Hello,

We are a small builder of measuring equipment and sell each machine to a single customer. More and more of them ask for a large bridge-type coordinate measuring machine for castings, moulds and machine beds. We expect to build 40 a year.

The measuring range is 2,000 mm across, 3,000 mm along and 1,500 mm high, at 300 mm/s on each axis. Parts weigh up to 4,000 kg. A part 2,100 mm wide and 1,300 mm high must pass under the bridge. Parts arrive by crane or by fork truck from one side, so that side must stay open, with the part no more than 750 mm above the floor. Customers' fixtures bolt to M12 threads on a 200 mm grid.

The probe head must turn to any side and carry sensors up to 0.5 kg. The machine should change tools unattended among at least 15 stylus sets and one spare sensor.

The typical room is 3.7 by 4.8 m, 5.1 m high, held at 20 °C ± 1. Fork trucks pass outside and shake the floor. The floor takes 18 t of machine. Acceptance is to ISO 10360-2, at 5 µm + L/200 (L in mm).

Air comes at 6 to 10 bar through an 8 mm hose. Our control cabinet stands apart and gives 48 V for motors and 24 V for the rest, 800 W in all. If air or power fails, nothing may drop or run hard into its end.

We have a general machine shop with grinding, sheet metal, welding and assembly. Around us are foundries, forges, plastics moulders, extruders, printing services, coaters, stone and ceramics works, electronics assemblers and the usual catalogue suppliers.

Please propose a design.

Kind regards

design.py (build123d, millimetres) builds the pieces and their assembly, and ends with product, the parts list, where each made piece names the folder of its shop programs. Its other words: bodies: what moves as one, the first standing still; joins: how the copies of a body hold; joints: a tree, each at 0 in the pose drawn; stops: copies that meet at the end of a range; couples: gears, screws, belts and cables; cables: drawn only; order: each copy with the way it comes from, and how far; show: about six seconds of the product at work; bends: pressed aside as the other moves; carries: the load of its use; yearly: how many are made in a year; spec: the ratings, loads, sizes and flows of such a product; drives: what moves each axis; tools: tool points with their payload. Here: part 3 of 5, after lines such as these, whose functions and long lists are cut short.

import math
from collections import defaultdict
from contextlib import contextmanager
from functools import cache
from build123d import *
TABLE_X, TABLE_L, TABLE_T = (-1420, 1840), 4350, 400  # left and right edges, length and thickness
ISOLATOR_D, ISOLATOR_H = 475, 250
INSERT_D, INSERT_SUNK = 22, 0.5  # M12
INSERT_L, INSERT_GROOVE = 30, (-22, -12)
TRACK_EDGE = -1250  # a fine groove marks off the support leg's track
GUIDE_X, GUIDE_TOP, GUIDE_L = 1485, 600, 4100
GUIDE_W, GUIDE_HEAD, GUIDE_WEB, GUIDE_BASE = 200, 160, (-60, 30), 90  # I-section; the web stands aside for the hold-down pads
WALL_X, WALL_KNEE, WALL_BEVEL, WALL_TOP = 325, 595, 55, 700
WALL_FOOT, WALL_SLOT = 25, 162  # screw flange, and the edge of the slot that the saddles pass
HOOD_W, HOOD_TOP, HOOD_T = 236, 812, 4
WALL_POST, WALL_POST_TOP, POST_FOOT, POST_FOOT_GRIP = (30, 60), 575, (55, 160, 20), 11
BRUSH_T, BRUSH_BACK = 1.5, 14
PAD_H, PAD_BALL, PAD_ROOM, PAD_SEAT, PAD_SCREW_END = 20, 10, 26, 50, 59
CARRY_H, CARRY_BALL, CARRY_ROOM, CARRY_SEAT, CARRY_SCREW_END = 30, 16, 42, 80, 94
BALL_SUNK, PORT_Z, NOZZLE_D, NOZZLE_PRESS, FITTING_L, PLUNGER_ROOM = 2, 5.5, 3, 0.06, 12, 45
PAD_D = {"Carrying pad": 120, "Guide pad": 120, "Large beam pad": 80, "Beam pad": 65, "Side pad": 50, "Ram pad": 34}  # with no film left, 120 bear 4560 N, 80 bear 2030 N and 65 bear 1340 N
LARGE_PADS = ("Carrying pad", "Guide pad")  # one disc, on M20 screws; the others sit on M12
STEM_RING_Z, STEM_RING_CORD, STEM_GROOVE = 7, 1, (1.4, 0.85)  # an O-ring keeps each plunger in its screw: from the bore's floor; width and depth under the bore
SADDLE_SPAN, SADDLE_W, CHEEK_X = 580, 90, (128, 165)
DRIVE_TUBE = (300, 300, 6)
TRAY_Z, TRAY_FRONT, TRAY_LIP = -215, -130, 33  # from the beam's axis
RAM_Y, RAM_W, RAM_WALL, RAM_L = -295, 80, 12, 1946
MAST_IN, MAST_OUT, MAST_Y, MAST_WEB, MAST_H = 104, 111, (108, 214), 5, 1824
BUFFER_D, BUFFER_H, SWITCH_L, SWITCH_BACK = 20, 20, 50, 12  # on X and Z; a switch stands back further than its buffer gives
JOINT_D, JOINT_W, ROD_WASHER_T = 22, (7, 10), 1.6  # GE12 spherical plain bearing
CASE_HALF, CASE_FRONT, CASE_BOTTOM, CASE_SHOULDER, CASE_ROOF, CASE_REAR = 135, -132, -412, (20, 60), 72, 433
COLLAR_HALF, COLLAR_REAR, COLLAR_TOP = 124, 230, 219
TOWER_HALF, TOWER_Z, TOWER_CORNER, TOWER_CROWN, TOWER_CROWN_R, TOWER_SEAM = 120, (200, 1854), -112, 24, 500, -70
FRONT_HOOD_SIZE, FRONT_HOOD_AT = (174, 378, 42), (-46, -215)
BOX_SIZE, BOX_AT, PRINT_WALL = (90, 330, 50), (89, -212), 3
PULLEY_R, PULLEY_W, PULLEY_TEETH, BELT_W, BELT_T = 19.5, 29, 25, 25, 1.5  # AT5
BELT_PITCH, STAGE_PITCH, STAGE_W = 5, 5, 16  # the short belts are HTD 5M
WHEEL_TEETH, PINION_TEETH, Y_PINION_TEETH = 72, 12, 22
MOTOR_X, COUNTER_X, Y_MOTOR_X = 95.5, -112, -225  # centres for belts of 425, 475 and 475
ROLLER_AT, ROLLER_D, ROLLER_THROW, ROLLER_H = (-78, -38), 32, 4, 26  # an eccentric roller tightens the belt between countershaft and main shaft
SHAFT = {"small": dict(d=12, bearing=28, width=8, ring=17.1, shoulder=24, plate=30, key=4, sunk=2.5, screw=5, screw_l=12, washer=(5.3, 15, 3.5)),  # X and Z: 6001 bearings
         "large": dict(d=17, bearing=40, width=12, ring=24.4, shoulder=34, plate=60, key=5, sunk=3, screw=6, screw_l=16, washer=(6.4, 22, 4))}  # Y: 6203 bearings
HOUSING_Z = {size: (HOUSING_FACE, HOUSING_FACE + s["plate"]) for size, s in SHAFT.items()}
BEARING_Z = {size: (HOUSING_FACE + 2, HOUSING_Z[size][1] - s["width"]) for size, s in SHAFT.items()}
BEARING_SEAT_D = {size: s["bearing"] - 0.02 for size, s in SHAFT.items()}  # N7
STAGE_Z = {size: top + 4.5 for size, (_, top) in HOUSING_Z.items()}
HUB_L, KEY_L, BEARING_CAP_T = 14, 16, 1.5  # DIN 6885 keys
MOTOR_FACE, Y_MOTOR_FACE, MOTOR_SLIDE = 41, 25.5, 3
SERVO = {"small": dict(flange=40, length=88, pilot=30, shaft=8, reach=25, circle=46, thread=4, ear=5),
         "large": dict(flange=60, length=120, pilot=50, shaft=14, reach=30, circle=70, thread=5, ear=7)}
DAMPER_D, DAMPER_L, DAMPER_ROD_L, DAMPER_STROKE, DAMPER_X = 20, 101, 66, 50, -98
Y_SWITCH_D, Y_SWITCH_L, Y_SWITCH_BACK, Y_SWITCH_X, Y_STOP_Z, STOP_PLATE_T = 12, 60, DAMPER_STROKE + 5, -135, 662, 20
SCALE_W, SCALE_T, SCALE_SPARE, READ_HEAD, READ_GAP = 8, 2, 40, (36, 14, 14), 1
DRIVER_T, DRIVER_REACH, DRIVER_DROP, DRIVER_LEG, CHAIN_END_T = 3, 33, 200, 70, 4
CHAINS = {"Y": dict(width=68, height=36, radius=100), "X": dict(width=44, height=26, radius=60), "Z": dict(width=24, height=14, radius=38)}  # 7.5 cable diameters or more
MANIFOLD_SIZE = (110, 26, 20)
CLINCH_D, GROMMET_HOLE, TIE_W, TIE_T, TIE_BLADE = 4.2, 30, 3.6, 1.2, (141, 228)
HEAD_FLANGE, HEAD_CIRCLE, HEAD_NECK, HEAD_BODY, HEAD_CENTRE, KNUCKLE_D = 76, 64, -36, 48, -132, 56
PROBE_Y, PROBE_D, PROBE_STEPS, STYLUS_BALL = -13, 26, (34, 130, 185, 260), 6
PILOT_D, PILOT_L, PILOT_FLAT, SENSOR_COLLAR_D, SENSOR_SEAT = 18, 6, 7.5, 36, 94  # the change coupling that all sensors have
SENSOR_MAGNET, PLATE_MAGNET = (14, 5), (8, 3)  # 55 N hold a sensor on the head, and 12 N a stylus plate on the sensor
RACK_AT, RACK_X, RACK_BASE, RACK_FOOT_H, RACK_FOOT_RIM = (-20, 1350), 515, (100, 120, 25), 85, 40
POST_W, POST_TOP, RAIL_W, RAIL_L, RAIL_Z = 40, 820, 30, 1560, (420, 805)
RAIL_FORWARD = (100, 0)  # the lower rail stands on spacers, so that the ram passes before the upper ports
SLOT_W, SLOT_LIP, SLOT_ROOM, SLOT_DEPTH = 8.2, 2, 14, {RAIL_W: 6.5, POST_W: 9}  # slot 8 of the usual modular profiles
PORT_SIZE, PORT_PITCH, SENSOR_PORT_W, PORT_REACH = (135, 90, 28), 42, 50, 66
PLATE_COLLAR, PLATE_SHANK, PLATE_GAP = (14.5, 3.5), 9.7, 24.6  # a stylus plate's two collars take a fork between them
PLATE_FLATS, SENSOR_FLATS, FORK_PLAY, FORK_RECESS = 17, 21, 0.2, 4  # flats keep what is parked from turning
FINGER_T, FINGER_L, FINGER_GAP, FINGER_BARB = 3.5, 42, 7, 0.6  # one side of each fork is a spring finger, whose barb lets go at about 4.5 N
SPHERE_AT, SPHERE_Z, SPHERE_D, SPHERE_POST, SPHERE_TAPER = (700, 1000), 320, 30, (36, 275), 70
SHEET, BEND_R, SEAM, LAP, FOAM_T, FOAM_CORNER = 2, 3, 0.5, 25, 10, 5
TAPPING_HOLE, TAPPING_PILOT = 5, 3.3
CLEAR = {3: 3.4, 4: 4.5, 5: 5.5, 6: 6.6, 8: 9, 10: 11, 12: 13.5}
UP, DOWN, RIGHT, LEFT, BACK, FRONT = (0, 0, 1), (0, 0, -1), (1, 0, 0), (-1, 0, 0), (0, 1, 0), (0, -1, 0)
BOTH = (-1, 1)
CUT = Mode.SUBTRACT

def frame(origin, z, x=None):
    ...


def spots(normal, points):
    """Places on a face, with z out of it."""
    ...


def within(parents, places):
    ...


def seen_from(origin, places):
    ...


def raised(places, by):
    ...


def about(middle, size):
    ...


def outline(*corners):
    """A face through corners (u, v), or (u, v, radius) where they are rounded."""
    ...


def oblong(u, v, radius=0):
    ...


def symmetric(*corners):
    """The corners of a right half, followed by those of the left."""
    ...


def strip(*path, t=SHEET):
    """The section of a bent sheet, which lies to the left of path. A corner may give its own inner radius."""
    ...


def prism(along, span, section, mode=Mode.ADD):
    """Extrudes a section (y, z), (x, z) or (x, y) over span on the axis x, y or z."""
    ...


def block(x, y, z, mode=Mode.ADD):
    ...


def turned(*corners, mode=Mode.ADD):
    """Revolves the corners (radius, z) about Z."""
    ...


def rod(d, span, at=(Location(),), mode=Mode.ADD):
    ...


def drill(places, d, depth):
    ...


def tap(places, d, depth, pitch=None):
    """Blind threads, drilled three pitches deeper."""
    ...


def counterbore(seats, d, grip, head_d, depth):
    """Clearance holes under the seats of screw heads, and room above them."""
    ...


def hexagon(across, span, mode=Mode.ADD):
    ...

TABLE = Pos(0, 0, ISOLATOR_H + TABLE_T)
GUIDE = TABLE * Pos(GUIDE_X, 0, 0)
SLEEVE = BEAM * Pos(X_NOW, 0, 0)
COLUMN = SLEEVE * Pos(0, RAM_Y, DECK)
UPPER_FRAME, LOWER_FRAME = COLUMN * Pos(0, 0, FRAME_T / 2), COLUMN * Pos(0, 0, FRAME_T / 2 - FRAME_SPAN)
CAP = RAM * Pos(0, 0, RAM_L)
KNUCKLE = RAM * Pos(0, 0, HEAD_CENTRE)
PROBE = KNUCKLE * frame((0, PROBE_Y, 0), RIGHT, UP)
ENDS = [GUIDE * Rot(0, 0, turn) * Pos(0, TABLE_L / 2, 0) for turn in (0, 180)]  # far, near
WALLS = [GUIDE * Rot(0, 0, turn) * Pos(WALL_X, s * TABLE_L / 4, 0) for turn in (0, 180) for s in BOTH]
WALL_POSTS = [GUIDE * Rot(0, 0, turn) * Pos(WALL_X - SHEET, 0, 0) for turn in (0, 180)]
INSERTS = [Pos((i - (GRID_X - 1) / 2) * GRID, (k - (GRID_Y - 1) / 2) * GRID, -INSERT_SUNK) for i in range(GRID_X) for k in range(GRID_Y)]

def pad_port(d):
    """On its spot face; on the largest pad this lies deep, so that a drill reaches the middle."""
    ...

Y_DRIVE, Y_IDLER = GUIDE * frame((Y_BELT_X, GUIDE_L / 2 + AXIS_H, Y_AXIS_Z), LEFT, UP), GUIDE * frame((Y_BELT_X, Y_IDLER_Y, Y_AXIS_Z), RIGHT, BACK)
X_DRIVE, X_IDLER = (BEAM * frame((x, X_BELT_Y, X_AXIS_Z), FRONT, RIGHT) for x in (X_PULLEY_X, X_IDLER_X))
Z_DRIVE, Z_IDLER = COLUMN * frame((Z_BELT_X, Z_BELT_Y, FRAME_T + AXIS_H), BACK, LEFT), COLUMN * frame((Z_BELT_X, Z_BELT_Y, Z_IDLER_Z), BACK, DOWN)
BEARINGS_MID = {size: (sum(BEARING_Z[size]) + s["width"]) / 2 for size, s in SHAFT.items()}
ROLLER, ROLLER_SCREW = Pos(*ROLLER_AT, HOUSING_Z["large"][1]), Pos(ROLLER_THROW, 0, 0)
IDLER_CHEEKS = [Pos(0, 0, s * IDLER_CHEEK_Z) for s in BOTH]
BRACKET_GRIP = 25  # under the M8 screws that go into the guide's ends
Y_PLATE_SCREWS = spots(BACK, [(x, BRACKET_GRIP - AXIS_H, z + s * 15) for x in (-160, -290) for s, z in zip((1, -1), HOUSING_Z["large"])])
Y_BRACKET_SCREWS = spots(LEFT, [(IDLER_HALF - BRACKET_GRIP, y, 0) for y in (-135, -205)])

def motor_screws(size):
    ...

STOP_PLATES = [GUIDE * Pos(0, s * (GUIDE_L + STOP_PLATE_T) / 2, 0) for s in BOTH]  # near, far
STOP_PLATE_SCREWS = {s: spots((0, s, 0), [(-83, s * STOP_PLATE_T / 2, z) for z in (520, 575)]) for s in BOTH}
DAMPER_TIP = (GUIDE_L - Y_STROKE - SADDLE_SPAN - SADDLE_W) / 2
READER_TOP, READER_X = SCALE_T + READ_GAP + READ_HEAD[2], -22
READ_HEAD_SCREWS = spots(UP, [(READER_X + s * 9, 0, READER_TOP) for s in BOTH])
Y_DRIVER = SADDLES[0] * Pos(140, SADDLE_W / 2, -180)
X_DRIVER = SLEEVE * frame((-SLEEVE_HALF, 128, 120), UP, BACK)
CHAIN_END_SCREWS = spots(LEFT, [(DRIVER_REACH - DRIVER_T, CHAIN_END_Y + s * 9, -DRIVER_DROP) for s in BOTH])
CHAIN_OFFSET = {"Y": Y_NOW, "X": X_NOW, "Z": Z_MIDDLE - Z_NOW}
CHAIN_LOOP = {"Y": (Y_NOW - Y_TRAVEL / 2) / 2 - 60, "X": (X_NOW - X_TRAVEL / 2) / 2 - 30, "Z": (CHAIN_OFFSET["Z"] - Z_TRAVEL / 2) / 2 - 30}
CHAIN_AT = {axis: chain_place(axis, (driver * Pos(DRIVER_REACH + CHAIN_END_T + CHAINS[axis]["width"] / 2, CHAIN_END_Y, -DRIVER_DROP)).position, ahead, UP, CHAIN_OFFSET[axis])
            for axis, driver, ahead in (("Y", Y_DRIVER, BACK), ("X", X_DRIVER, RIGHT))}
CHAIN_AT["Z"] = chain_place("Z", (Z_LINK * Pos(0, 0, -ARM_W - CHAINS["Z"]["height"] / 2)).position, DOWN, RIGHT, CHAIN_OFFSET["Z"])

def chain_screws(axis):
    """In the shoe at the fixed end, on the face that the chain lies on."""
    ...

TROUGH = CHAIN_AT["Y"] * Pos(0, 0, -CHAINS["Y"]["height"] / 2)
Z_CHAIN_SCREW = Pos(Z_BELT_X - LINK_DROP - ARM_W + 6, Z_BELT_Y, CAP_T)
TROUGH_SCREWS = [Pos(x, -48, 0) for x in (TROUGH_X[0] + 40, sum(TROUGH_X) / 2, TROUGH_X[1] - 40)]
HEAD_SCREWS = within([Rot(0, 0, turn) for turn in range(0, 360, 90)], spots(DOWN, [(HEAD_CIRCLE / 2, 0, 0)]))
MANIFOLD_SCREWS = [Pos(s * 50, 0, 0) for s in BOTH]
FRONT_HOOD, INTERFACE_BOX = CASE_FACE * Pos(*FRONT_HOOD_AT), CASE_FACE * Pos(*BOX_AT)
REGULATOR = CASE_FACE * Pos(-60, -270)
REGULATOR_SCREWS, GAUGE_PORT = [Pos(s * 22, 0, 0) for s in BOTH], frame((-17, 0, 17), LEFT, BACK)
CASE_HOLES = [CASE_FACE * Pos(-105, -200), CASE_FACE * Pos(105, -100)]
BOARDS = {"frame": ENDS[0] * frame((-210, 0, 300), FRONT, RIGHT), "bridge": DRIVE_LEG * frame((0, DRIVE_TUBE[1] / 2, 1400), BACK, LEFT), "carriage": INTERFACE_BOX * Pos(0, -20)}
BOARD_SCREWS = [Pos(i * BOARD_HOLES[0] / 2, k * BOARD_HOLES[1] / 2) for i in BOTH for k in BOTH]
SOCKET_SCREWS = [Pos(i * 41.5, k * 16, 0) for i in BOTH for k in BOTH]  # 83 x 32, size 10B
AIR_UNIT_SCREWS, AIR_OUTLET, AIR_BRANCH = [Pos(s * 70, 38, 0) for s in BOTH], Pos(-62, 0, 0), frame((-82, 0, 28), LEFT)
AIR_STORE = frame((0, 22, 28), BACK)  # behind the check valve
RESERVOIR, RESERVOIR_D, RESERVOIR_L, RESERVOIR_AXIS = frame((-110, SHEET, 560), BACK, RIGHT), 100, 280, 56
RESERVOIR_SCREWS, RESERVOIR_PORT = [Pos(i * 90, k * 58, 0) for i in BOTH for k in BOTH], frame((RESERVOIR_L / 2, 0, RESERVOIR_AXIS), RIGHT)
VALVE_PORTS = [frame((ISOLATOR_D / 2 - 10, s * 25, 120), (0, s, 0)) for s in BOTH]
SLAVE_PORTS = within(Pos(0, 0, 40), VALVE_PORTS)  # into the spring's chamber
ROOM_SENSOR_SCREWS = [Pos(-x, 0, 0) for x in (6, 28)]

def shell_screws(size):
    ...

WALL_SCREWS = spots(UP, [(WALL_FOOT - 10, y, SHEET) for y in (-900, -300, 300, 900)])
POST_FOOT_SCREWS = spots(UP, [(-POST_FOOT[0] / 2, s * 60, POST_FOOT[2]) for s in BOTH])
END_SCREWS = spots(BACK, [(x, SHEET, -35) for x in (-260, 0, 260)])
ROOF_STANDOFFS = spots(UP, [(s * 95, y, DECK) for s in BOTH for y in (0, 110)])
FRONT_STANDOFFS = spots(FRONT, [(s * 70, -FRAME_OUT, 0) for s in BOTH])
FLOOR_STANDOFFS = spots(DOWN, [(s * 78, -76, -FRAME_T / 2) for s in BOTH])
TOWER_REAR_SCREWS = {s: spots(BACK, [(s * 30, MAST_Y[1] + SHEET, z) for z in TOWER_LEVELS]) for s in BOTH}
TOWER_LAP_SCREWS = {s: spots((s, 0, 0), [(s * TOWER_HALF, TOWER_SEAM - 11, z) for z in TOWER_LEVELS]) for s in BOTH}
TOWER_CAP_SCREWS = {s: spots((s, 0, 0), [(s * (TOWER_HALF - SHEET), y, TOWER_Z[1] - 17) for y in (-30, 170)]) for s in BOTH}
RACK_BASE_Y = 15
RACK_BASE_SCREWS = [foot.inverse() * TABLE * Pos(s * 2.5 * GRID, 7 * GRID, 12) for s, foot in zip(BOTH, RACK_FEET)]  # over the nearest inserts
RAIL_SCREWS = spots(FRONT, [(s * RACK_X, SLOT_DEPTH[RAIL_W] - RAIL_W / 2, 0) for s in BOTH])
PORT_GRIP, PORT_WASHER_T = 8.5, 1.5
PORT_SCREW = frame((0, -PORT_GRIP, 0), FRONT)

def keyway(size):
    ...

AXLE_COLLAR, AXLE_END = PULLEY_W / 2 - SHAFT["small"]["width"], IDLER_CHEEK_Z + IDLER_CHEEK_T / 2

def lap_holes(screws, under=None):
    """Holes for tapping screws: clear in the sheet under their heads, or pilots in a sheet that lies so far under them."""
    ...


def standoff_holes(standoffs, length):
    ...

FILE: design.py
def make_carriage_roof():
    with BuildPart() as part:
        prism("x", about(0, 2 * (COLLAR_HALF - SHEET - SEAM)), strip((CASE_REAR, 10), (CASE_REAR, CASE_ROOF), (COLLAR_REAR, CASE_ROOF), (COLLAR_REAR, COLLAR_TOP)))
        standoff_holes(seen_from(COLUMN, within(SLEEVE, ROOF_STANDOFFS)), 70)
    return part.part


def make_carriage_front():
    """Front and floor in one."""
    wide, slim = CASE_HALF - SHEET - SEAM, COLLAR_HALF - SHEET - SEAM
    with BuildPart() as part:
        prism("x", (-wide, wide), strip((CASE_FRONT, COLLAR_TOP), (CASE_FRONT, CASE_BOTTOM), (TRAY_FRONT - RAM_Y - 4, CASE_BOTTOM)))
        for s in BOTH:
            prism("y", (CASE_FRONT, CASE_FRONT + SHEET), outline((s * wide, CASE_SHOULDER[0] - 1), (s * wide, COLLAR_TOP), (s * slim, COLLAR_TOP), (s * slim, CASE_SHOULDER[1] - 1)), CUT)
        prism("z", (CASE_BOTTOM, CASE_BOTTOM + SHEET), oblong(about(0, RAM_W + 12), about(0, RAM_W + 12), 6), CUT)
        standoff_holes(seen_from(COLUMN, within(UPPER_FRAME, FRONT_STANDOFFS)), 40)
        standoff_holes(seen_from(COLUMN, within(LOWER_FRAME, FLOOR_STANDOFFS)), 60)
        lap_holes(seen_from(COLUMN, within(FRONT_HOOD, shell_screws(FRONT_HOOD_SIZE)) + within(INTERFACE_BOX, shell_screws(BOX_SIZE)) + within(REGULATOR, REGULATOR_SCREWS)), 0)
        drill(seen_from(COLUMN, within(BOARDS["carriage"], BOARD_SCREWS)), CLINCH_D, SHEET)
        drill(seen_from(COLUMN, CASE_HOLES), GROMMET_HOLE, SHEET)
    return part.part


def shell_bosses(size, upper_depth):
    """Wells for screws that are driven from the front."""
    for place in shell_screws(size):
        rod(14, (0, (upper_depth if place.position.Y > 0 else size[2]) - PRINT_WALL), [place])
    rod(9, (PRINT_WALL, size[2] + 1), shell_screws(size), CUT)
    rod(TAPPING_HOLE, (0, PRINT_WALL), shell_screws(size), CUT)


def make_front_hood():
    """The grey hood over the counterbalance regulator."""
    width, height, depth = FRONT_HOOD_SIZE

    def section(wall):
        return outline((wall - height / 2, 0), (height / 2 - wall, 0), (height / 2 - wall, 24 - wall, 6 - wall), (125 - wall / 2, 24 - wall, 15 + wall), (100 - wall / 2, depth + 12 - wall, 24 - wall),
                       (62 + wall / 3, depth + 12 - wall, 30 - wall), (42 + wall / 3, depth - wall, 15 + wall), (wall - height / 2, depth - wall, 8 - wall))

    with BuildPart() as part:
        prism("x", about(0, width), section(0))
        fillet([e for e in part.edges() if abs(abs(e.center().X) - width / 2) < 1e-6 and e.center().Z > 1], 4)
        prism("x", about(0, width - 2 * PRINT_WALL), section(PRINT_WALL), CUT)
        shell_bosses(FRONT_HOOD_SIZE, 24)
    return part.part


def make_interface_box():
    """The slim box over the carriage's junction board."""
    width, height, depth = BOX_SIZE
    with BuildPart() as part:
        prism("z", (0, depth), oblong(about(0, width), about(0, height), 8))
        fillet(part.edges().group_by(Axis.Z)[-1], 6)
        prism("z", (0, depth - PRINT_WALL), oblong(about(0, width - 2 * PRINT_WALL), about(0, height - 2 * PRINT_WALL), 5), CUT)
        shell_bosses(BOX_SIZE, depth)
    return part.part


def make_tower_front():
    with BuildPart() as part:
        prism("z", TOWER_Z, strip((-TOWER_HALF, TOWER_SEAM), (-TOWER_HALF, TOWER_CORNER, 10), (0, TOWER_CORNER - TOWER_CROWN, TOWER_CROWN_R), (TOWER_HALF, TOWER_CORNER, 10), (TOWER_HALF, TOWER_SEAM)))
        lap_holes(TOWER_LAP_SCREWS[-1] + TOWER_LAP_SCREWS[1])
    return part.part


def tower_side(s):
    side, rear = s * (TOWER_HALF - SHEET), MAST_Y[1] + SHEET
    with BuildPart() as part:
        prism("z", TOWER_Z, strip(*[(side, TOWER_SEAM - 22), (side, rear), (s * SEAM, rear)][::s]))
        lap_holes(TOWER_LAP_SCREWS[s], SHEET)
        lap_holes(TOWER_CAP_SCREWS[s])
        drill(TOWER_REAR_SCREWS[s], 6, SHEET)
    return part.part


def make_left_tower_side():
    return tower_side(-1)


def make_right_tower_side():
    return tower_side(1)


def make_tower_cap():
    side, top, zone, flange = TOWER_HALF - 2 * SHEET, TOWER_Z[1], BEND_R + SHEET + 3, (-55, 195)
    with BuildPart() as part:
        prism("z", (top - SHEET, top), outline(*symmetric((0, TOWER_CORNER - TOWER_CROWN + 3, TOWER_CROWN_R), (side - SEAM, TOWER_CORNER + 2, 10), (side - SEAM, MAST_Y[1] - SEAM, 4))))
        for s in BOTH:
            block((s * (side - zone), s * side), (flange[0] - 3, flange[1] + 3), (top - SHEET, top), CUT)
        prism("y", flange, strip((side, top - 28), (side, top), (-side, top), (-side, top - 28)))
        lap_holes(TOWER_CAP_SCREWS[-1] + TOWER_CAP_SCREWS[1], SHEET)
    return part.part


def foam(length, width):
    """Insulation inside the covers."""
    with BuildPart() as part:
        prism("z", (0, FOAM_T), oblong(about(0, length), about(0, width), FOAM_CORNER))
    return part.part


def make_tower_foam():
    return foam(1500, 160)


def make_support_leg_foam():
    return foam(1450, 115)


def make_drive_leg_foam():
    return foam(570, 250)


def make_beam_foam():
    return foam(1240, 230)


# ---------------------------------------------------------------- stylus rack and reference sphere


def slotted_section(width):
    """A modular profile with four slots and a core hole for M8."""
    face, room = width / 2, SLOT_ROOM
    floor = face - SLOT_DEPTH[width]
    side = [(-SLOT_W / 2, -face), (-SLOT_W / 2, SLOT_LIP - face), (-room / 2, SLOT_LIP - face), (-room / 2, -floor - 1), (1 - room / 2, -floor)]
    side = [*side, *((-u, v) for u, v in reversed(side)), (face, -face, 2)]
    corners = []
    for _ in range(4):
        corners += side
        side = [(-c[1], c[0], *c[2:]) for c in side]
    return (outline(*corners) - Face(Wire.make_circle(3.4))).face()


POST_Z = RACK_BASE[2] + RACK_FOOT_H


def make_rack_post():
    with BuildPart() as part:
        prism("z", (0, POST_TOP - POST_Z), slotted_section(POST_W))
        drill(spots(DOWN, [(0, 0, 0)]), 8, 24)
    return part.part


def make_rack_rail():
    with BuildPart() as part:
        prism("x", about(0, RAIL_L), slotted_section(RAIL_W))
        counterbore(RAIL_SCREWS, 6, RAIL_W, 11, RAIL_W)
    return part.part


def make_rail_spacer():
    """A length of the rail's profile; the rail's screw passes its core hole."""
    with BuildPart() as part:
        prism("y", (0, RAIL_FORWARD[0]), slotted_section(RAIL_W))
    return part.part


def make_rack_base():
    width, depth, height = RACK_BASE
    with BuildPart() as part:
        prism("z", (0, height), oblong(about(0, width), about(RACK_BASE_Y, depth), 15))
        counterbore(RACK_BASE_SCREWS, 12, height, 20, height)
        counterbore(spots(DOWN, [(0, 0, 10)]), 8, height, 15, 10)
    return part.part


def make_rack_foot():
    with BuildPart() as part:
        turned((4.5, 0), (37, 0), (38, 1), (38, RACK_FOOT_RIM), (29, RACK_FOOT_H), (4.5, RACK_FOOT_H))
    return part.part


def fork_section(radius, flats):
    """About the axis of a shank with two flats. The right side is the spring finger, and its barb stands before the flat's end."""
    half, end, mouth, barb = (flats + FORK_PLAY) / 2, radius + FORK_PLAY / 2, PORT_REACH - PORT_SIZE[1], -barb_reach(radius, flats)
    root, ramp, gap = barb + FINGER_L, 2.5 * FINGER_BARB, FINGER_GAP / 2
    return outline((-half - 2.5, mouth - 1), (half + 1.5, mouth - 1), (half, mouth + 4, 10), (half, barb - ramp, 3.2), (half - FINGER_BARB, barb, 0.5), (half, barb + ramp, 3.2), (half, root, gap),
                   (half - FINGER_GAP, root, gap), (half - FINGER_GAP, end, 1), (-half, end, 4), (-half, mouth + 4, 10))


def barb_reach(radius, flats):
    return round(math.sqrt(radius ** 2 - (flats / 2) ** 2) + 1.6, 1)


def rack_port(width, forks, radius, flats, collar):
    """Forks that open to the front, for a shank of that radius; tongues in the rail's slot keep it level."""
    _, depth, height = PORT_SIZE
    finger, root, seat = (flats + FORK_PLAY) / 2 + FINGER_T, FINGER_L - barb_reach(radius, flats) - PORT_REACH, collar + 0.5
    with BuildPart() as part:
        prism("z", about(0, height), outline(*symmetric((width / 2, 0), (width / 2, -depth, 3))))
        for x in forks:
            prism("z", about(0, height), Pos(x, -PORT_REACH) * fork_section(radius, flats), CUT)
            prism("z", about(0, height), oblong((x + finger, x + finger + FINGER_GAP), (-2 * depth, root), FINGER_GAP / 2), CUT)
            prism("z", (height / 2 - FORK_RECESS, height / 2), oblong(about(x, 2 * seat), (-2 * depth, seat - PORT_REACH), seat), CUT)
        block(about(0, width), (0, SLOT_LIP - 0.5), about(0, 8))
        prism("z", about(0, 8), oblong(about(0, 36), (0, 14), 7), CUT)  # for the slot nut's neck
        counterbore([PORT_SCREW], 6, PORT_GRIP + SLOT_LIP, 15, PORT_REACH)
    return part.part


def make_stylus_port():
    return rack_port(PORT_SIZE[0], (-PORT_PITCH, 0, PORT_PITCH), PLATE_SHANK, PLATE_FLATS, PLATE_COLLAR[0])


def make_sensor_port():
    return rack_port(SENSOR_PORT_W, (0,), PROBE_D / 2, SENSOR_FLATS, SENSOR_COLLAR_D / 2)


def make_sphere_post():
    """With an M12 stud for a table insert, and M6 for the sphere's stem."""
    d, height = SPHERE_POST
    with BuildPart() as part:
        turned((0, -20), (4.8, -20), (6, -18.8), (6, -4), (4.8, -4), (4.8, 0), (d / 2 - 0.5, 0), (d / 2, 0.5), (d / 2, height - SPHERE_TAPER), (10, height), (0, height))
        tap([Pos(0, 0, height)], 6, 12)
    return part.part


# ---------------------------------------------------------------- bought pieces

HEADS = {"ISO4762": {3: (5.5, 3), 4: (7, 4), 5: (8.5, 5), 6: (10, 6), 8: (13, 8), 10: (16, 10), 12: (18, 12)},
         "ISO7380": {3: (5.7, 1.65), 4: (7.6, 2.2), 5: (9.5, 2.75), 6: (10.5, 3.3), 8: (14, 4.4)}}
SOCKET_KEY = {3: 2, 4: 2.5, 5: 3, 6: 4, 8: 5, 10: 8, 12: 10}

SCREW_KINDS = {"Cap screw": "ISO4762", "Button screw": "ISO7380", "Tapping screw": "TAPPING", "Locked screw": "ISO7380", "Shaft screw": "ISO10642", "Set screw": "ISO4026"}
SUNK_HEAD = 2.24  # ISO 10642: across the countersunk head, in diameters


@cache
def make_screw(name):
    kind, size = name.rsplit(" ", 1)
    d, length = map(float, size.lstrip("M").split("x"))
    r, standard = d / 2, SCREW_KINDS[kind]
    shank = [(0, -length), (r - 0.5, -length), (r, 0.5 - length)]
    with BuildPart() as part:
        if standard == "TAPPING":
            turned((0, -length), (0.4, -length), (r, 0.8 * d - length), (r, 0), (4, 0), (4, 2), (2.6, 3.5), (0, 3.5))
            block((-2, 2), (-0.5, 0.5), (2, 4), CUT)
            block((-0.5, 0.5), (-2, 2), (2, 4), CUT)
        elif standard == "ISO10642":
            turned(*shank, (r, (1 - SUNK_HEAD) * r), (SUNK_HEAD * r, 0), (0, 0))
            hexagon(SOCKET_KEY[d], (-0.4 * d, 0), CUT)
        elif standard in HEADS:
            head, high = HEADS[standard][d]
            crown = [(head / 2, 0.9 * high), (head / 2 - 0.1 * high, high)] if standard == "ISO4762" else [(head / 2, 0.15 * high), (0.45 * head, 0.4 * high), (0.42 * d, high)]
            turned(*shank, (r, 0), (head / 2, 0), *crown, (0, high))
            hexagon(SOCKET_KEY[d], (0.4 * high, high), CUT)
        else:
            turned(*shank, (r, 0), (0, 0))
            hexagon(0.55 * d, (-0.4 * d, 0), CUT)
    return part.part


def make_nut(d, across, height):
    with BuildPart() as part:
        hexagon(across, (0, height))
        rod(d, (0, height), mode=CUT)
    return part.part


def make_ring(bore, outside, span):
    with BuildPart() as part:
        rod(outside, span)
        rod(bore, span, mode=CUT)
    return part.part


def make_washer(bore, outside, thickness):
    return make_ring(bore, outside, (0, thickness))


def make_shaft_washer(size):
    """Thick and countersunk, as it bridges the hub's bore."""
    (bore, outside, t), head = SHAFT[size]["washer"], SUNK_HEAD * SHAFT[size]["screw"]
    with BuildPart() as part:
        turned((bore / 2, 0), (outside / 2, 0), (outside / 2, t), (head / 2, t), (bore / 2, t - (head - bore) / 2))
    return part.part


def make_stem_ring(inside):
    with BuildPart() as part:
        Torus((inside + STEM_RING_CORD) / 2, STEM_RING_CORD / 2)
    return part.part


def make_dowel():
    with BuildPart() as part:
        turned((0, 0), (3.2, 0), (4, 0.8), (4, 23.2), (3.2, 24), (0, 24))
    return part.part


def make_standoff(d, length):
    with BuildPart() as part:
        hexagon(1.25 * d + 1.75, (0, length))
        rod(d, (-d - 2, 0))
        drill([Pos(0, 0, length)], d, d + 3)
    return part.part


def make_isolator(valve=True):
    """Its levelling valve stands at its side; the slave has only a port there."""
    r = ISOLATOR_D / 2
    with BuildPart() as part:
        turned((0, 0), (r, 0), (r, 20), (r - 30, 20), (r - 30, 190), (r - 50, 195), (r - 35, 210, 12), (r - 50, 228), (r - 35, 228), (r - 35, ISOLATOR_H), (0, ISOLATOR_H))
        block((r - 35, r + 10), about(0, 50), (90 if valve else 145, 180))
        drill(VALVE_PORTS + SLAVE_PORTS[1:] if valve else SLAVE_PORTS[:1], 6.1, 12)
    return part.part


TABLE_THREADS = {6: raised(seen_from(TABLE, within(WALLS, WALL_SCREWS) + within(TROUGH, TROUGH_SCREWS)), -SHEET), 8: raised(seen_from(TABLE, within(ENDS, END_SCREWS)), -SHEET)
                 + raised(seen_from(TABLE, within(WALL_POSTS, POST_FOOT_SCREWS)), -POST_FOOT[2]),
                 4: raised(seen_from(TABLE, within(CHAIN_AT["Y"], chain_screws("Y"))), -SHEET)}
GUIDE_THREADS = seen_from(GUIDE, raised(within(Y_DRIVE, Y_PLATE_SCREWS) + within(within(Y_IDLER, IDLER_CHEEKS), Y_BRACKET_SCREWS), -BRACKET_GRIP)
                          + [p for s, plate in zip(BOTH, STOP_PLATES) for p in raised(within(plate, STOP_PLATE_SCREWS[s]), -STOP_PLATE_T)])  # M8
STONE_THREAD = 20  # small threads come bonded in the granite


def insert_body(bore, top):
    """The resin fills its groove, and locks it in the stone."""
    r, (low, high) = INSERT_D / 2, INSERT_GROOVE
    with BuildPart() as part:
        turned((bore / 2, -INSERT_L), (r, -INSERT_L), (r, low), (r - 2, low), (r - 2, high), (r, high), (r, top), (bore / 2, top))
    return part.part


def make_granite_table():
    room = insert_body(0, 2 * INSERT_SUNK)
    with BuildPart() as part:
        block(TABLE_X, about(0, TABLE_L), (-TABLE_T, 0))
        chamfer(part.edges(), 2)
        block((TRACK_EDGE - 4, TRACK_EDGE), about(0, TABLE_L), (-1, 0), CUT)
        with Locations(*INSERTS):
            add(room, mode=CUT)
        for d, places in TABLE_THREADS.items():
            drill(places, d, STONE_THREAD)
    return part.part


def make_table_insert():
    """M12; the plate's maker bonds it in before the top is lapped."""
    return insert_body(12, 0)


def make_granite_guide():
    half, neck = GUIDE_W / 2, GUIDE_TOP - GUIDE_HEAD
    left, right = ([(s * half, 0), (s * half, GUIDE_BASE, 3), (web, GUIDE_BASE + 30), (web, neck), (s * half, neck, 1), (s * half, GUIDE_TOP, 1)] for s, web in zip(BOTH, GUIDE_WEB))
    with BuildPart() as part:
        prism("y", about(0, GUIDE_L), outline(*right, *reversed(left)))
        drill(GUIDE_THREADS, 8, STONE_THREAD)
    return part.part


def push_in_fitting(hose, thread, stud, passage):
    r, mouth = hose / 2 + 2, hose / 2 + 0.05
    with BuildPart() as part:
        turned((passage / 2, -stud), (thread / 2, -stud), (thread / 2, 0), (r, 0), (r, FITTING_L - 2), (r - 0.7, FITTING_L - 2), (r - 0.7, FITTING_L), (mouth, FITTING_L), (mouth, 3), (passage / 2, 3))
    return part.part


def make_air_fitting():
    return push_in_fitting(4, 5, 4, 2.5)


def make_balance_fitting():
    return push_in_fitting(6, 8, 6, 4.2)


def make_grommet():
    r = GROMMET_HOLE / 2
    with BuildPart() as part:
        turned((r - 3, 2, 1.5), (r + 2, 2, 1), (r + 2, 0), (r, 0), (r, -SHEET), (r + 1, -SHEET), (r + 1, -SHEET - 1), (r - 0.5, -SHEET - 2.5), (r - 3, -SHEET - 2.5, 1.5))
    return part.part


def cable_tie(x, y):
    """Round the oblong x, y; its lock is not drawn."""
    with BuildPart() as part:
        prism("z", about(0, TIE_W), oblong((x[0] - TIE_T, x[1] + TIE_T), (y[0] - TIE_T, y[1] + TIE_T), TIE_T))
        prism("z", about(0, TIE_W), oblong(x, y), CUT)
    return part.part


def make_riser_tie():
    return cable_tie((130, 151), (DRIVE_TUBE[1] / 2 + 13, TIE_BLADE[1]))


def make_mast_tie():
    return cable_tie(about(0, MAST_OUT - MAST_IN), (-10, 5.5))


def make_brush_strip(foot=None):
    """It closes the slot beside the hood. Where the foot stands, its bristles are bent down."""
    back, tips, top = WALL_SLOT - WALL_X + BRUSH_BACK, HOOD_W / 2 + 0.5 - WALL_X, WALL_TOP + BRUSH_T
    with BuildPart() as part:
        block((tips, back), about(0, TABLE_L / 2 - 10), (WALL_TOP, top))
        if foot is not None:
            span, root = about(foot, SADDLE_SPAN + SADDLE_W + 30), WALL_SLOT - WALL_X
            block((tips, root), span, (WALL_TOP, top), CUT)
            prism("y", span, strip((root - 3, WALL_TOP - 39), (root - 3, WALL_TOP, 2), (back, WALL_TOP), t=BRUSH_T))
    return part.part


def make_buffer():
    with BuildPart() as part:
        turned((0, -10), (3, -10), (3, 0), (BUFFER_D / 2, 0), (BUFFER_D / 2, BUFFER_H, 2), (0, BUFFER_H))
    return part.part


SWITCH_Z, X_SWITCH_Z = ((BUFFER_H - SWITCH_BACK - length, BUFFER_H - SWITCH_BACK) for length in (SWITCH_L, Y_SWITCH_L))


def make_limit_switch(d, span):
    with BuildPart() as part:
        rod(d, span)
    return part.part


DAMPER_NOSE = DAMPER_TIP - DAMPER_ROD_L


def make_damper():
    """M20 x 1.5."""
    with BuildPart() as part:
        rod(DAMPER_D, (DAMPER_NOSE - DAMPER_L, DAMPER_NOSE))
        drill([Pos(0, 0, DAMPER_NOSE)], 6.1, DAMPER_STROKE + 20)
    return part.part


def make_damper_rod():
    with BuildPart() as part:
        turned((0, DAMPER_NOSE - 20), (3, DAMPER_NOSE - 20), (3, DAMPER_NOSE + DAMPER_STROKE), (9, DAMPER_NOSE + DAMPER_STROKE), (9, DAMPER_TIP, 2), (0, DAMPER_TIP))
    return part.part


def servo_plugs(size):
    """Power and encoder; their mouths face the motor's rear."""
    return [frame((s * 9, SERVO[size]["flange"] / 2 + 6, -36), DOWN) for s in BOTH]


def servo_rotor_outline(size, play=0.0):
    s = SERVO[size]
    shaft, core, back = s["shaft"] / 2 + play, s["flange"] / 4 + play, -0.6 * s["length"] - play
    return [(0, back - 8), (shaft, back - 8), (shaft, back), (core, back), (core, play - 14), (shaft, play - 14), (shaft, s["reach"]), (0, s["reach"])]


def make_servo_stator(size):
    s = SERVO[size]
    side = about(0, s["flange"])
    with BuildPart() as part:
        prism("z", (24 - s["length"], 0), oblong(side, side, 2))
        for ear in motor_screws(size):
            room, (x, y, _) = s["thread"] + 1.5, ear.position
            prism("z", (-s["length"], -s["ear"]), oblong(about(x + math.copysign(10, x), 20 + 2 * room), about(y + math.copysign(10, y), 20 + 2 * room), room), CUT)
        rod(s["flange"] - 5, (-s["length"], 24 - s["length"]))
        rod(s["pilot"], (0, 2.5))
        for plug in servo_plugs(size):
            block(about(plug.position.X, 13), (side[1] - 4, side[1] + 12), (plug.position.Z, -16))
        turned(*servo_rotor_outline(size, 0.05), mode=CUT)
        drill(motor_screws(size), CLEAR[s["thread"]], s["ear"])
    return part.part


def make_servo_rotor(size):
    s = SERVO[size]
    with BuildPart() as part:
        turned(*servo_rotor_outline(size))
        block((s["shaft"] / 2 - 0.5, 10), (-10, 10), (4, s["reach"]), CUT)
    return part.part


def make_z_brake():
    back = -SERVO["small"]["length"]
    with BuildPart() as part:
        turned((0, back - 26), (20, back - 26), (22, back - 24), (22, back), (0, back))
    return part.part


def stage_radius(teeth):
    return teeth * STAGE_PITCH / (2 * math.pi) - 0.57


def toothed(radius, teeth, span, groove):
    rod(2 * radius, span)
    rod(groove, span, [Rot(0, 0, 360 * (k + 0.5) / teeth) * Pos(radius - 0.3, 0, 0) for k in range(teeth)], CUT)


def flanges(radius, span):
    for z, s in zip(span, BOTH):
        rod(2 * radius + 5, (z, z + s))


def keyed_bore(size, span):
    """DIN 6885."""
    s = SHAFT[size]
    rod(s["d"], span, mode=CUT)
    block((0, s["d"] / 2 + s["key"] - s["sunk"] + 0.3), about(0, s["key"]), span, CUT)


def hub(size, span):
    """It bears on a bearing's inner ring."""
    rod(math.floor(SHAFT[size]["ring"]), span)


def long_belt_wheel():
    teeth = about(0, PULLEY_W - 2)
    toothed(PULLEY_R, PULLEY_TEETH, teeth, 2.6)
    flanges(PULLEY_R, teeth)


def make_belt_pulley(size):
    with BuildPart() as part:
        long_belt_wheel()
        hub(size, (PULLEY_W / 2, BEARING_Z[size][0]))
        keyed_bore(size, (-PULLEY_W / 2, BEARING_Z[size][0]))
    return part.part


IDLER_BEARING_Z = (-PULLEY_W / 2, AXLE_COLLAR)


def make_idler_pulley():
    with BuildPart() as part:
        long_belt_wheel()
        rod(SHAFT["small"]["shoulder"], about(0, PULLEY_W), mode=CUT)
        for z in IDLER_BEARING_Z:
            rod(BEARING_SEAT_D["small"], (z, z + SHAFT["small"]["width"]), mode=CUT)
    return part.part


def make_stage_wheel(size):
    radius, span = stage_radius(WHEEL_TEETH), (STAGE_Z[size], STAGE_Z[size] + STAGE_W)
    with BuildPart() as part:
        toothed(radius, WHEEL_TEETH, span, 3.2)
        rod(2 * radius - 14, (span[0] + HUB_L, span[1]), mode=CUT)
        rod(22, span, [Rot(0, 0, turn) * Pos(32, 0, 0) for turn in range(0, 360, 60)], CUT)
        hub(size, (HOUSING_Z[size][1], span[0]))
        keyed_bore(size, (HOUSING_Z[size][1], span[1]))
    return part.part


COUNTER_STAGE_Z = 2 * BEARINGS_MID["large"] - STAGE_Z["large"]


def make_counter_pinion():
    radius, span, end = stage_radius(Y_PINION_TEETH), (COUNTER_STAGE_Z - STAGE_W, COUNTER_STAGE_Z), BEARING_Z["large"][0]
    with BuildPart() as part:
        toothed(radius, Y_PINION_TEETH, span, 3.2)
        flanges(radius, span)
        rod(30, (-PULLEY_W / 2, span[0]))
        hub("large", (span[1], end))
        keyed_bore("large", (-PULLEY_W / 2, end))
    return part.part


ROLLER_Z = about(STAGE_Z["large"] + STAGE_W / 2 - HOUSING_Z["large"][1], STAGE_W + 2)


def make_tension_hub():
    """It is turned about its screw by its hexagon, and then clamped."""
    with BuildPart() as part:
        turned((0, 0), (13, 0), (13, ROLLER_Z[0] - 0.1), (11, ROLLER_Z[0] - 0.1), (11, ROLLER_Z[1] + 0.1), (0, ROLLER_Z[1] + 0.1))
        hexagon(24, (ROLLER_Z[1] + 0.1, ROLLER_H))
        drill(raised([ROLLER_SCREW], ROLLER_H), CLEAR[8], ROLLER_H)
    return part.part


PINION_Z = {"small": STAGE_Z["small"] - MOTOR_FACE, "large": Y_MOTOR_FACE - COUNTER_STAGE_Z}
PINION_SET_SCREW = {size: frame((SERVO[size]["shaft"] / 2 + 4.5, 0, PINION_Z[size] - 4), RIGHT) for size in SERVO}


def make_motor_pinion(size, teeth):
    radius, start, bore = stage_radius(teeth), PINION_Z[size], SERVO[size]["shaft"]
    with BuildPart() as part:
        toothed(radius, teeth, (start, start + STAGE_W), 3.2)
        flanges(radius, (start, start + STAGE_W))
        rod(bore + 10, (start - 7, start))
        rod(bore, (0, 40), mode=CUT)
        drill(raised([PINION_SET_SCREW[size]], 1), 3, 7)
    return part.part


def make_belt(width, *wheels):
    """Anticlockwise round wheels (x, y, radius); a negative radius presses on its back. Its teeth are not drawn."""

    def loop(grow):
        circles = [(Vector(x, y), r + grow) for x, y, r in wheels]
        spans = list(zip(circles, circles[1:] + circles[:1]))
        normals = [(q - p).normalized().rotate(Axis.Z, -math.degrees(math.acos((a - b) / (q - p).length))) for (p, a), (q, b) in spans]
        edges = []
        for ((p, a), (q, b)), before, after in zip(spans, normals[-1:] + normals, normals):
            edges += [Edge.make_tangent_arc(p + before * a, before.rotate(Axis.Z, 90), p + after * a), Edge.make_line(p + after * a, q + after * b)]
        return Face(Wire(edges))

    with BuildPart() as part:
        prism("z", about(0, width), loop(BELT_T))
        prism("z", about(0, width), loop(0), CUT)
    return part.part


LONG_BELTS = {"Y": (Y_DRIVE, Y_IDLER), "X": (X_DRIVE, X_IDLER), "Z": (Z_DRIVE, Z_IDLER)}


def make_long_belt(axis):
    drive, idler = LONG_BELTS[axis]
    return make_belt(BELT_W, (0, 0, PULLEY_R), ((idler.position - drive.position).length, 0, PULLEY_R))


def make_stage_belt(teeth, centres, *roller):
    return make_belt(STAGE_W - 1, (0, 0, stage_radius(WHEEL_TEETH)), (centres, 0, stage_radius(teeth)), *roller)


def make_counter_belt():
    return make_stage_belt(Y_PINION_TEETH, -COUNTER_X, (-ROLLER_AT[0], -ROLLER_AT[1], -ROLLER_D / 2 - BELT_T))


def make_bearing_inner_ring(size):
    s = SHAFT[size]
    return make_washer(s["d"], s["ring"], s["width"])


def make_bearing_outer_ring(size):
    s = SHAFT[size]
    r, w, seal, lip = s["bearing"] / 2, s["width"], s["ring"] / 2 + 0.05, (s["shoulder"] - 1) / 2
    with BuildPart() as part:
        turned((seal, 0.3), (lip, 0.3), (lip, 0), (r - 0.3, 0), (r, 0.3), (r, w - 0.3), (r - 0.3, w), (lip, w), (lip, w - 0.3), (seal, w - 0.3))
    return part.part


def make_key(size):
    width, _, sunk = keyway(size)
    with BuildPart() as part:
        prism("z", (-sunk, width - sunk), oblong(about(0, KEY_L), about(0, width), width / 2))
    return part.part


def make_scale(stroke):
    with BuildPart() as part:
        block(about(0, stroke + SCALE_SPARE), about(0, SCALE_W), (0, SCALE_T))
    return part.part


def make_read_head():
    with BuildPart() as part:
        prism("z", (SCALE_T + READ_GAP, READER_TOP), oblong(about(READER_X, READ_HEAD[0]), about(0, READ_HEAD[1]), 2))
        drill(READ_HEAD_SCREWS, 3, 6)
    return part.part


def chain_end_threads(axis):
    driver = {"Y": Y_DRIVER, "X": X_DRIVER}[axis]
    return raised(seen_from(CHAIN_AT[axis], within(driver, CHAIN_END_SCREWS)), -DRIVER_T)


def make_chain_end(axis):
    """The bracket at a chain's moving end."""
    width, height, radius = (CHAINS[axis][k] for k in ("width", "height", "radius"))
    with BuildPart() as part:
        if axis == "Z":
            screw = seen_from(CHAIN_AT[axis], [CAP * Z_CHAIN_SCREW])[0]
            block((screw.position.X - 3, screw.position.X), about(0, width), (2 * radius + height / 2, screw.position.Z + 6))
            drill(raised([screw], 3), CLEAR[4], 3)
        else:
            side = math.copysign(1, chain_end_threads(axis)[0].position.Y)
            prism("y", (side * width / 2, side * (width / 2 + CHAIN_END_T)), oblong(about(CHAIN_OFFSET[axis], 32), about(2 * radius, height), 4))
            drill(chain_end_threads(axis), 4, CHAIN_END_T)
    return part.part


def make_cable_chain(axis):
    """Two side bands with a pair of bars to each link, and a shoe at the fixed end."""
    width, height, radius = (CHAINS[axis][k] for k in ("width", "height", "radius"))
    loop, end, pitch, band, half = CHAIN_LOOP[axis], CHAIN_OFFSET[axis], 1.4 * height, 3, height / 2
    links = [Pos(-k * pitch, 0, 0) for k in range(int(-loop / pitch) + 1)]
    links += [Pos(end - k * pitch, 0, 2 * radius) for k in range(int((end - loop) / pitch) + 1)]
    links += [Pos(loop, 0, radius) * Rot(0, turn, 0) * Pos(0, 0, -radius) for turn in range(30, 180, 30)]
    section = outline((14, -half), (14, half), (loop - radius + half, half, radius - half), (loop - radius + half, 2 * radius - half, radius - half), (end + 14, 2 * radius - half),
                      (end + 14, 2 * radius + half), (loop - radius - half, 2 * radius + half, radius + half), (loop - radius - half, -half, radius + half))
    with BuildPart() as part:
        for s in BOTH:
            prism("y", (s * width / 2, s * (width / 2 - band)), section)
        with Locations(*(p * Pos(0, 0, s * (half - 1.5)) for p in links for s in BOTH)):
            Box(height / 3, width - 2, 2)
        block((8, 58), about(0, width), (chain_screws(axis)[0].position.Z, 3 - half))
        drill(raised(chain_screws(axis), 20), TAPPING_HOLE, 20)
    return part.part


MANIFOLD_OUTLETS = [Pos(x, y, MANIFOLD_SIZE[2]) for x in range(-25, 26, 10) for y in (-6, 6)]
MANIFOLD_ENDS = [Pos(s * 38, 0, MANIFOLD_SIZE[2]) for s in BOTH]


def make_manifold():
    length, width, height = MANIFOLD_SIZE
    with BuildPart() as part:
        prism("z", (0, 6), oblong(about(0, length), about(0, width), 4))
        prism("z", (0, height), oblong(about(0, length - 20), about(0, width), 4))
        drill(MANIFOLD_OUTLETS, 4.1, 12)
        drill(MANIFOLD_ENDS, 8.1, 12)
        block((-42, 42), (-8, 8), (4, 8), CUT)
        drill(raised(MANIFOLD_SCREWS, 6), CLEAR[4], 6)
    return part.part


REGULATOR_PORTS = [frame((s * 8, 17, 16), BACK) for s in BOTH]


def make_balance_regulator():
    with BuildPart() as part:
        prism("z", (0, 2), oblong((-28, 28), (-17, 17), 4))
        prism("z", (0, 34), oblong((-17, 17), (-17, 17), 3))
        rod(30, (17, 48), [frame((0, 0, 17), FRONT)])
        rod(20, (48, 70), [frame((0, 0, 17), FRONT)])
        for port, hose in zip(REGULATOR_PORTS, (4, 6)):
            drill([port], hose + 0.1, 10)
        drill([GAUGE_PORT], 5, 6)
        drill(raised(REGULATOR_SCREWS, 2), TAPPING_HOLE, 2)
    return part.part


BALANCE_SWITCH_LEAD = frame((7, 0, 35), RIGHT)


def make_balance_switch():
    """M5; its lead leaves at the side."""
    with BuildPart() as part:
        prism("z", (0, 40), oblong(about(0, 14), about(0, 12), 2))
        rod(5, (-4, 0))
    return part.part


def make_air_reservoir():
    with BuildPart() as part:
        revolve(Pos(0, 0, RESERVOIR_AXIS) * outline((-RESERVOIR_L / 2, 0), (RESERVOIR_L / 2, 0), (RESERVOIR_L / 2, RESERVOIR_D / 2, 30), (-RESERVOIR_L / 2, RESERVOIR_D / 2, 30)),
                Axis((0, 0, RESERVOIR_AXIS), RIGHT))
        for x in {p.position.X for p in RESERVOIR_SCREWS}:
            prism("z", (0, 2), oblong(about(x, 24), about(0, RESERVOIR_D + 32), 4))
            block(about(x, 24), about(0, 50), (0, 20))
        drill([RESERVOIR_PORT], 8.1, 12)
        drill(raised(RESERVOIR_SCREWS, 2), TAPPING_HOLE, 2)
    return part.part


def make_air_unit():
    """Shut-off valve, water separator, fine filter, regulator with gauge, pressure switch and check valve in a row."""
    with BuildPart() as part:
        prism("z", (0, 2), oblong((-82, 82), (-25, 48), 5))
        prism("z", (0, 56), oblong((-82, 82), (-22, 22), 5))
        rod(40, (22, 120), [frame((x, 0, 30), FRONT) for x in (-20, 24)])
        rod(32, (22, 62), [frame((x, 0, 30), BACK) for x in (-38, 42)])
        rod(42, (56, 76), [Pos(-38, 0, 0)])
        drill([frame((82, 0, 28), RIGHT), AIR_OUTLET * Rot(180, 0, 0), AIR_STORE], 8.1, 20)  # for hose of 8
        drill([AIR_BRANCH], 6.1, 12)
        drill(raised(AIR_UNIT_SCREWS, 2), TAPPING_HOLE, 2)
    return part.part


def make_panel_socket():
    """Heavy-duty connector, size 10B, with its key."""
    with BuildPart() as part:
        prism("z", (0, 3), oblong((-46.5, 46.5), (-21.5, 21.5), 4))
        prism("z", (0, 29), oblong((-36, 36), (-21.5, 21.5), 4))
        prism("z", (8, 29), oblong((-29, 29), (-15, 15), 2), CUT)
        block((-29, -25), (11, 15), (8, 29))
        prism("z", (-14, 0), oblong((-30, 30), (-17, 17), 3))
        drill(raised(SOCKET_SCREWS, 3), TAPPING_HOLE, 3)
    return part.part


def make_stop_button():
    with BuildPart() as part:
        turned((0, -45), (11, -45), (11, 0), (15, 0), (15, 18), (20, 18), (20, 32, 8), (0, 32))
    return part.part


def make_room_sensor():
    with BuildPart() as part:
        prism("z", (0, 26), oblong((-37, 37), (-20, 20), 4))
        drill(raised(ROOM_SENSOR_SCREWS, 3), TAPPING_HOLE, 3)
        rod(9, (3, 26), ROOM_SENSOR_SCREWS, CUT)
    return part.part


def make_ball_joint():
    """Its two rings are drawn as one."""
    with BuildPart() as part:
        rod(JOINT_D, about(0, JOINT_W[0]))
        rod(15, about(0, JOINT_W[1]))
        rod(12, about(0, JOINT_W[1]), mode=CUT)
    return part.part


def pivot(play=0.0):
    """The journal on which each axis of the head turns, with its collar."""
    return [(0, 0), (9 + play, 0), (9 + play, 12 - play), (13 + play, 12 - play), (13 + play, 17 + play), (0, 17 + play)]


def make_head_housing():
    with BuildPart() as part:
        turned((0, HEAD_NECK), (HEAD_BODY / 2 + 1, HEAD_NECK), (27.5, -10), (27.5, -6), (HEAD_FLANGE / 2, -6), (HEAD_FLANGE / 2, 0), (9.97, 0), (9.97, 5), (0, 5))
        turned(*((r, z + HEAD_NECK - 0.05 * (z > 0)) for r, z in pivot(0.05)), mode=CUT)
        drill(raised(HEAD_SCREWS, 6), CLEAR[4], 6)
    return part.part


def make_head_swivel():
    top = HEAD_NECK - HEAD_CENTRE - 0.05
    with BuildPart() as part:
        rod(HEAD_BODY, (KNUCKLE_D / 2 + 1, top))
        prism("y", (0.05, 23), outline((-20, KNUCKLE_D / 2 + 6), (-26, -26, 22), (26, -26, 22), (20, KNUCKLE_D / 2 + 6)))
        turned(*((r, z + top) for r, z in pivot()))
        revolve(Plane.XY * outline(*pivot(0.05)), Axis.Y, mode=CUT)
    return part.part


def make_head_knuckle():
    """Its nose is the change coupling: a keyed socket with a magnet. Its three seats and its contacts are not drawn."""
    r, nose = KNUCKLE_D / 2, KNUCKLE.inverse() * PROBE
    with BuildPart() as part:
        revolve(Plane.XY * outline((0, 0), (r, 0), (r, 2 * PROBE_Y - 4, 8), (0, 2 * PROBE_Y - 4)), Axis.Y)
        revolve(Plane.XY * outline(*pivot()), Axis.Y)
        rod(PROBE_D - 1, (0, PROBE_STEPS[0]), [nose])
        extrude(nose * Pos(0, 0, PROBE_STEPS[0]) * pilot_section(0.05), PILOT_L + 0.5, dir=LEFT, mode=CUT)
        drill([nose * Pos(0, 0, PROBE_STEPS[0] - PILOT_L)], SENSOR_MAGNET[0] + 0.1, SENSOR_MAGNET[1])
    return part.part


def pilot_section(play=0.0):
    return (Face(Wire.make_circle(PILOT_D / 2 + play)) - oblong(about(0, 2 * PILOT_D), (PILOT_FLAT + play, PILOT_D))).face()


def key_flats(across, span):
    for s in BOTH:
        block((s * across / 2, s * across), about(0, 2 * across), span, CUT)


def make_sensor(end):
    """Lengths count from the head's centre. It hangs on a fork by its upper collar; by the lower one the fork pulls it off the head's magnet."""
    nose, r, collar, low = PROBE_STEPS[0], PROBE_D / 2, SENSOR_COLLAR_D / 2, SENSOR_SEAT + PLATE_GAP
    with BuildPart() as part:
        turned((0, nose), (r - 1, nose), (r - 1, SENSOR_SEAT - 30), (collar, SENSOR_SEAT - 24), (collar, SENSOR_SEAT), (r, SENSOR_SEAT), (r, low), (collar, low), (collar, low + PLATE_COLLAR[1]),
               (r, low + PLATE_COLLAR[1]), (r, end), (0, end))
        prism("z", (nose - PILOT_L, nose), pilot_section())
        chamfer(part.edges().group_by(Axis.Z)[0], 0.8)
        key_flats(SENSOR_FLATS, (SENSOR_SEAT, low))
    return part.part


def make_scanning_probe():
    with BuildPart() as part:
        add(make_sensor(PROBE_STEPS[1]))
        drill([Pos(0, 0, PROBE_STEPS[1])], PLATE_MAGNET[0] + 0.1, PLATE_MAGNET[1])
    return part.part


def make_magnet(d, height):
    with BuildPart() as part:
        rod(d, (0, height))
    return part.part


def plate_collars(top):
    """The upper collar hangs on a fork; the lower one lets the fork pull the plate off its magnet."""
    r, thickness = PLATE_COLLAR
    upper, lower = top - thickness, top - thickness - PLATE_GAP
    return [(r, top), (r, upper), (PLATE_SHANK, upper), (PLATE_SHANK, lower), (r, lower), (r, lower - thickness), (PLATE_SHANK, lower - thickness)]


def make_stylus_plate():
    """With its extension; a magnet holds it on three seats, and lets go in a collision."""
    start, end = PROBE_STEPS[1:3]
    with BuildPart() as part:
        turned((0, start), *((r, start - z) for r, z in plate_collars(0)), (PLATE_SHANK, end - 20), (5.5, end), (0, end))
        key_flats(PLATE_FLATS, (start + PLATE_COLLAR[1], start + PLATE_COLLAR[1] + PLATE_GAP))
        drill([Pos(0, 0, end)], 3, 6)
    return part.part


def make_stylus():
    """M3."""
    start, end = PROBE_STEPS[2:]
    with BuildPart() as part:
        turned((0, start - 4), (1.5, start - 4), (1.5, start), (3.5, start), (3.5, start + 12), (2, start + 15), (2, end - 3), (0, end - 3))
        with Locations((0, 0, end - STYLUS_BALL / 2)):
            Sphere(STYLUS_BALL / 2)
    return part.part


def make_stylus_set(length, ball):
    """It hangs in a fork by its plate."""
    with BuildPart() as part:
        turned((0, PLATE_COLLAR[1]), *plate_collars(PLATE_COLLAR[1]), (PLATE_SHANK, -32), (5.5, -36), (5.5, -0.6 * length - 12), (2, -0.6 * length - 15), (2, -length), (0, -length))
        key_flats(PLATE_FLATS, (-PLATE_GAP, 0))
        with Locations((0, 0, -length)):
            Sphere(ball / 2)
    return part.part


def make_star_stylus_set():
    """Two arms cross the stem at its end."""
    length, reach, ball = 132, 16, 5
    with BuildPart() as part:
        add(make_stylus_set(length, 8))
        for s in BOTH:
            rod(2.5, (0, reach), [frame((0, 0, -length), (s, 0, 0))])
            with Locations((s * reach, 0, -length)):
                Sphere(ball / 2)
    return part.part


def make_reference_sphere():
    centre = SPHERE_Z - SPHERE_POST[1]
    with BuildPart() as part:
        turned((0, -9), (3, -9), (3, 0), (8, 0), (8, 8), (4, 16), (4, centre), (0, centre))
        with Locations((0, 0, centre)):
            Sphere(SPHERE_D / 2)
    return part.part


SLOT_NUT_NECK = SLOT_LIP - 0.2


def make_slot_nut():
    with BuildPart() as part:
        prism("x", (-10, 10), outline(*symmetric((5.8, -4), (6.7, -3.1), (6.7, 0), (3.9, 0), (3.9, SLOT_NUT_NECK))))
        rod(6, (-4, SLOT_NUT_NECK), mode=CUT)
    return part.part


# ---------------------------------------------------------------- where each copy goes, on which body, and in which order

at, bodies, joins, order = defaultdict(list), defaultdict(list), [], []
benches = [order]


def copy(name, body, place):
    at[name].append(place)
    bodies[body].append(f"{name}-{len(at[name])}")
    return bodies[body][-1]


def tidy(vector):
    return [round(v, 3) + 0.0 for v in vector]


def direction(place, way):
    return tidy((place * Pos(*way)).position - place.position)


def put(name, body, places, way=UP, travel=60, beyond=()):
    """Each copy comes from way, in its own coordinates, after the moves beyond; those that come the same way share a step."""
    places = [places] if isinstance(places, Location) else places
    names, steps = [copy(name, body, p) for p in places], defaultdict(list)
    for one, p in zip(names, places):
        steps[tuple(direction(p, way))].append(one)
    for side, group in steps.items():
        benches[-1].append({"put": group, "path": [tidy(Vector(side) * travel), *map(list, beyond)]} if beyond else {"put": group, "from": list(side), "travel": travel})
    return names


def put_unit(parts, place, way=UP, travel=60):
    names = [copy(name, body, place) for name, body in parts]
    benches[-1].append({"put": names, "from": direction(place, way), "travel": travel})
    return names


def lay(name, body, place, how="wound"):
    benches[-1].append({"put": [copy(name, body, place)], "in_place": how})
    return bodies[body][-1]


def lay_chain(axis, fixed, moving):
    benches[-1].append({"put": [copy(f"{axis} cable chain", fixed, CHAIN_AT[axis]), copy(f"{axis} chain end", moving, CHAIN_AT[axis])], "in_place": "wound"})


def screw(name, body, parents, places, grip=0, beyond=()):
    length = float(name.rpartition("x")[2])
    return put(name, body, raised(within(parents, places), grip), UP, length + 12, beyond)


def join(how, these, those):
    those = those * len(these) if len(those) == 1 else those
    joins.extend([a, b, how] for a, b in zip(these, those))


@contextmanager
def aside(title, place, *moves):
    """What is put inside is built on a bench. It then goes in as one, back along moves, which are in the coordinates of place."""
    benches.append([])
    yield
    name = f"{title} {sum(step.get('group', '').startswith(title) for step in order) + 1}"
    order.append({"group": name, "steps": benches.pop()})
    benches[-1].append({"put": ["@" + name], "path": [direction(place, move) for move in moves]})


TAPPER = "Tapping screw 4.2x9.5"
hoses = defaultdict(list)  # the mouths of the pads' fittings


def sized(name, size):
    """The Y drive's pieces are the large ones."""
    return "Y " + name.lower() if size == "large" else name


def fit_pad(name, body, place, group):
    d, large = PAD_D[name], name in LARGE_PADS
    pad = put(name, body, place)
    join("press", put("Pad nozzle", body, place, DOWN, 10), pad)
    join("glue", put("Large pad keeper" if large else "Pad keeper", body, place * Pos(0, 0, CARRY_H if large else PAD_H), UP, 10), pad)
    put("Air fitting", body, place * pad_port(d), UP, 30)
    hoses[group].append(place * pad_port(d) * Pos(0, 0, FITTING_L))
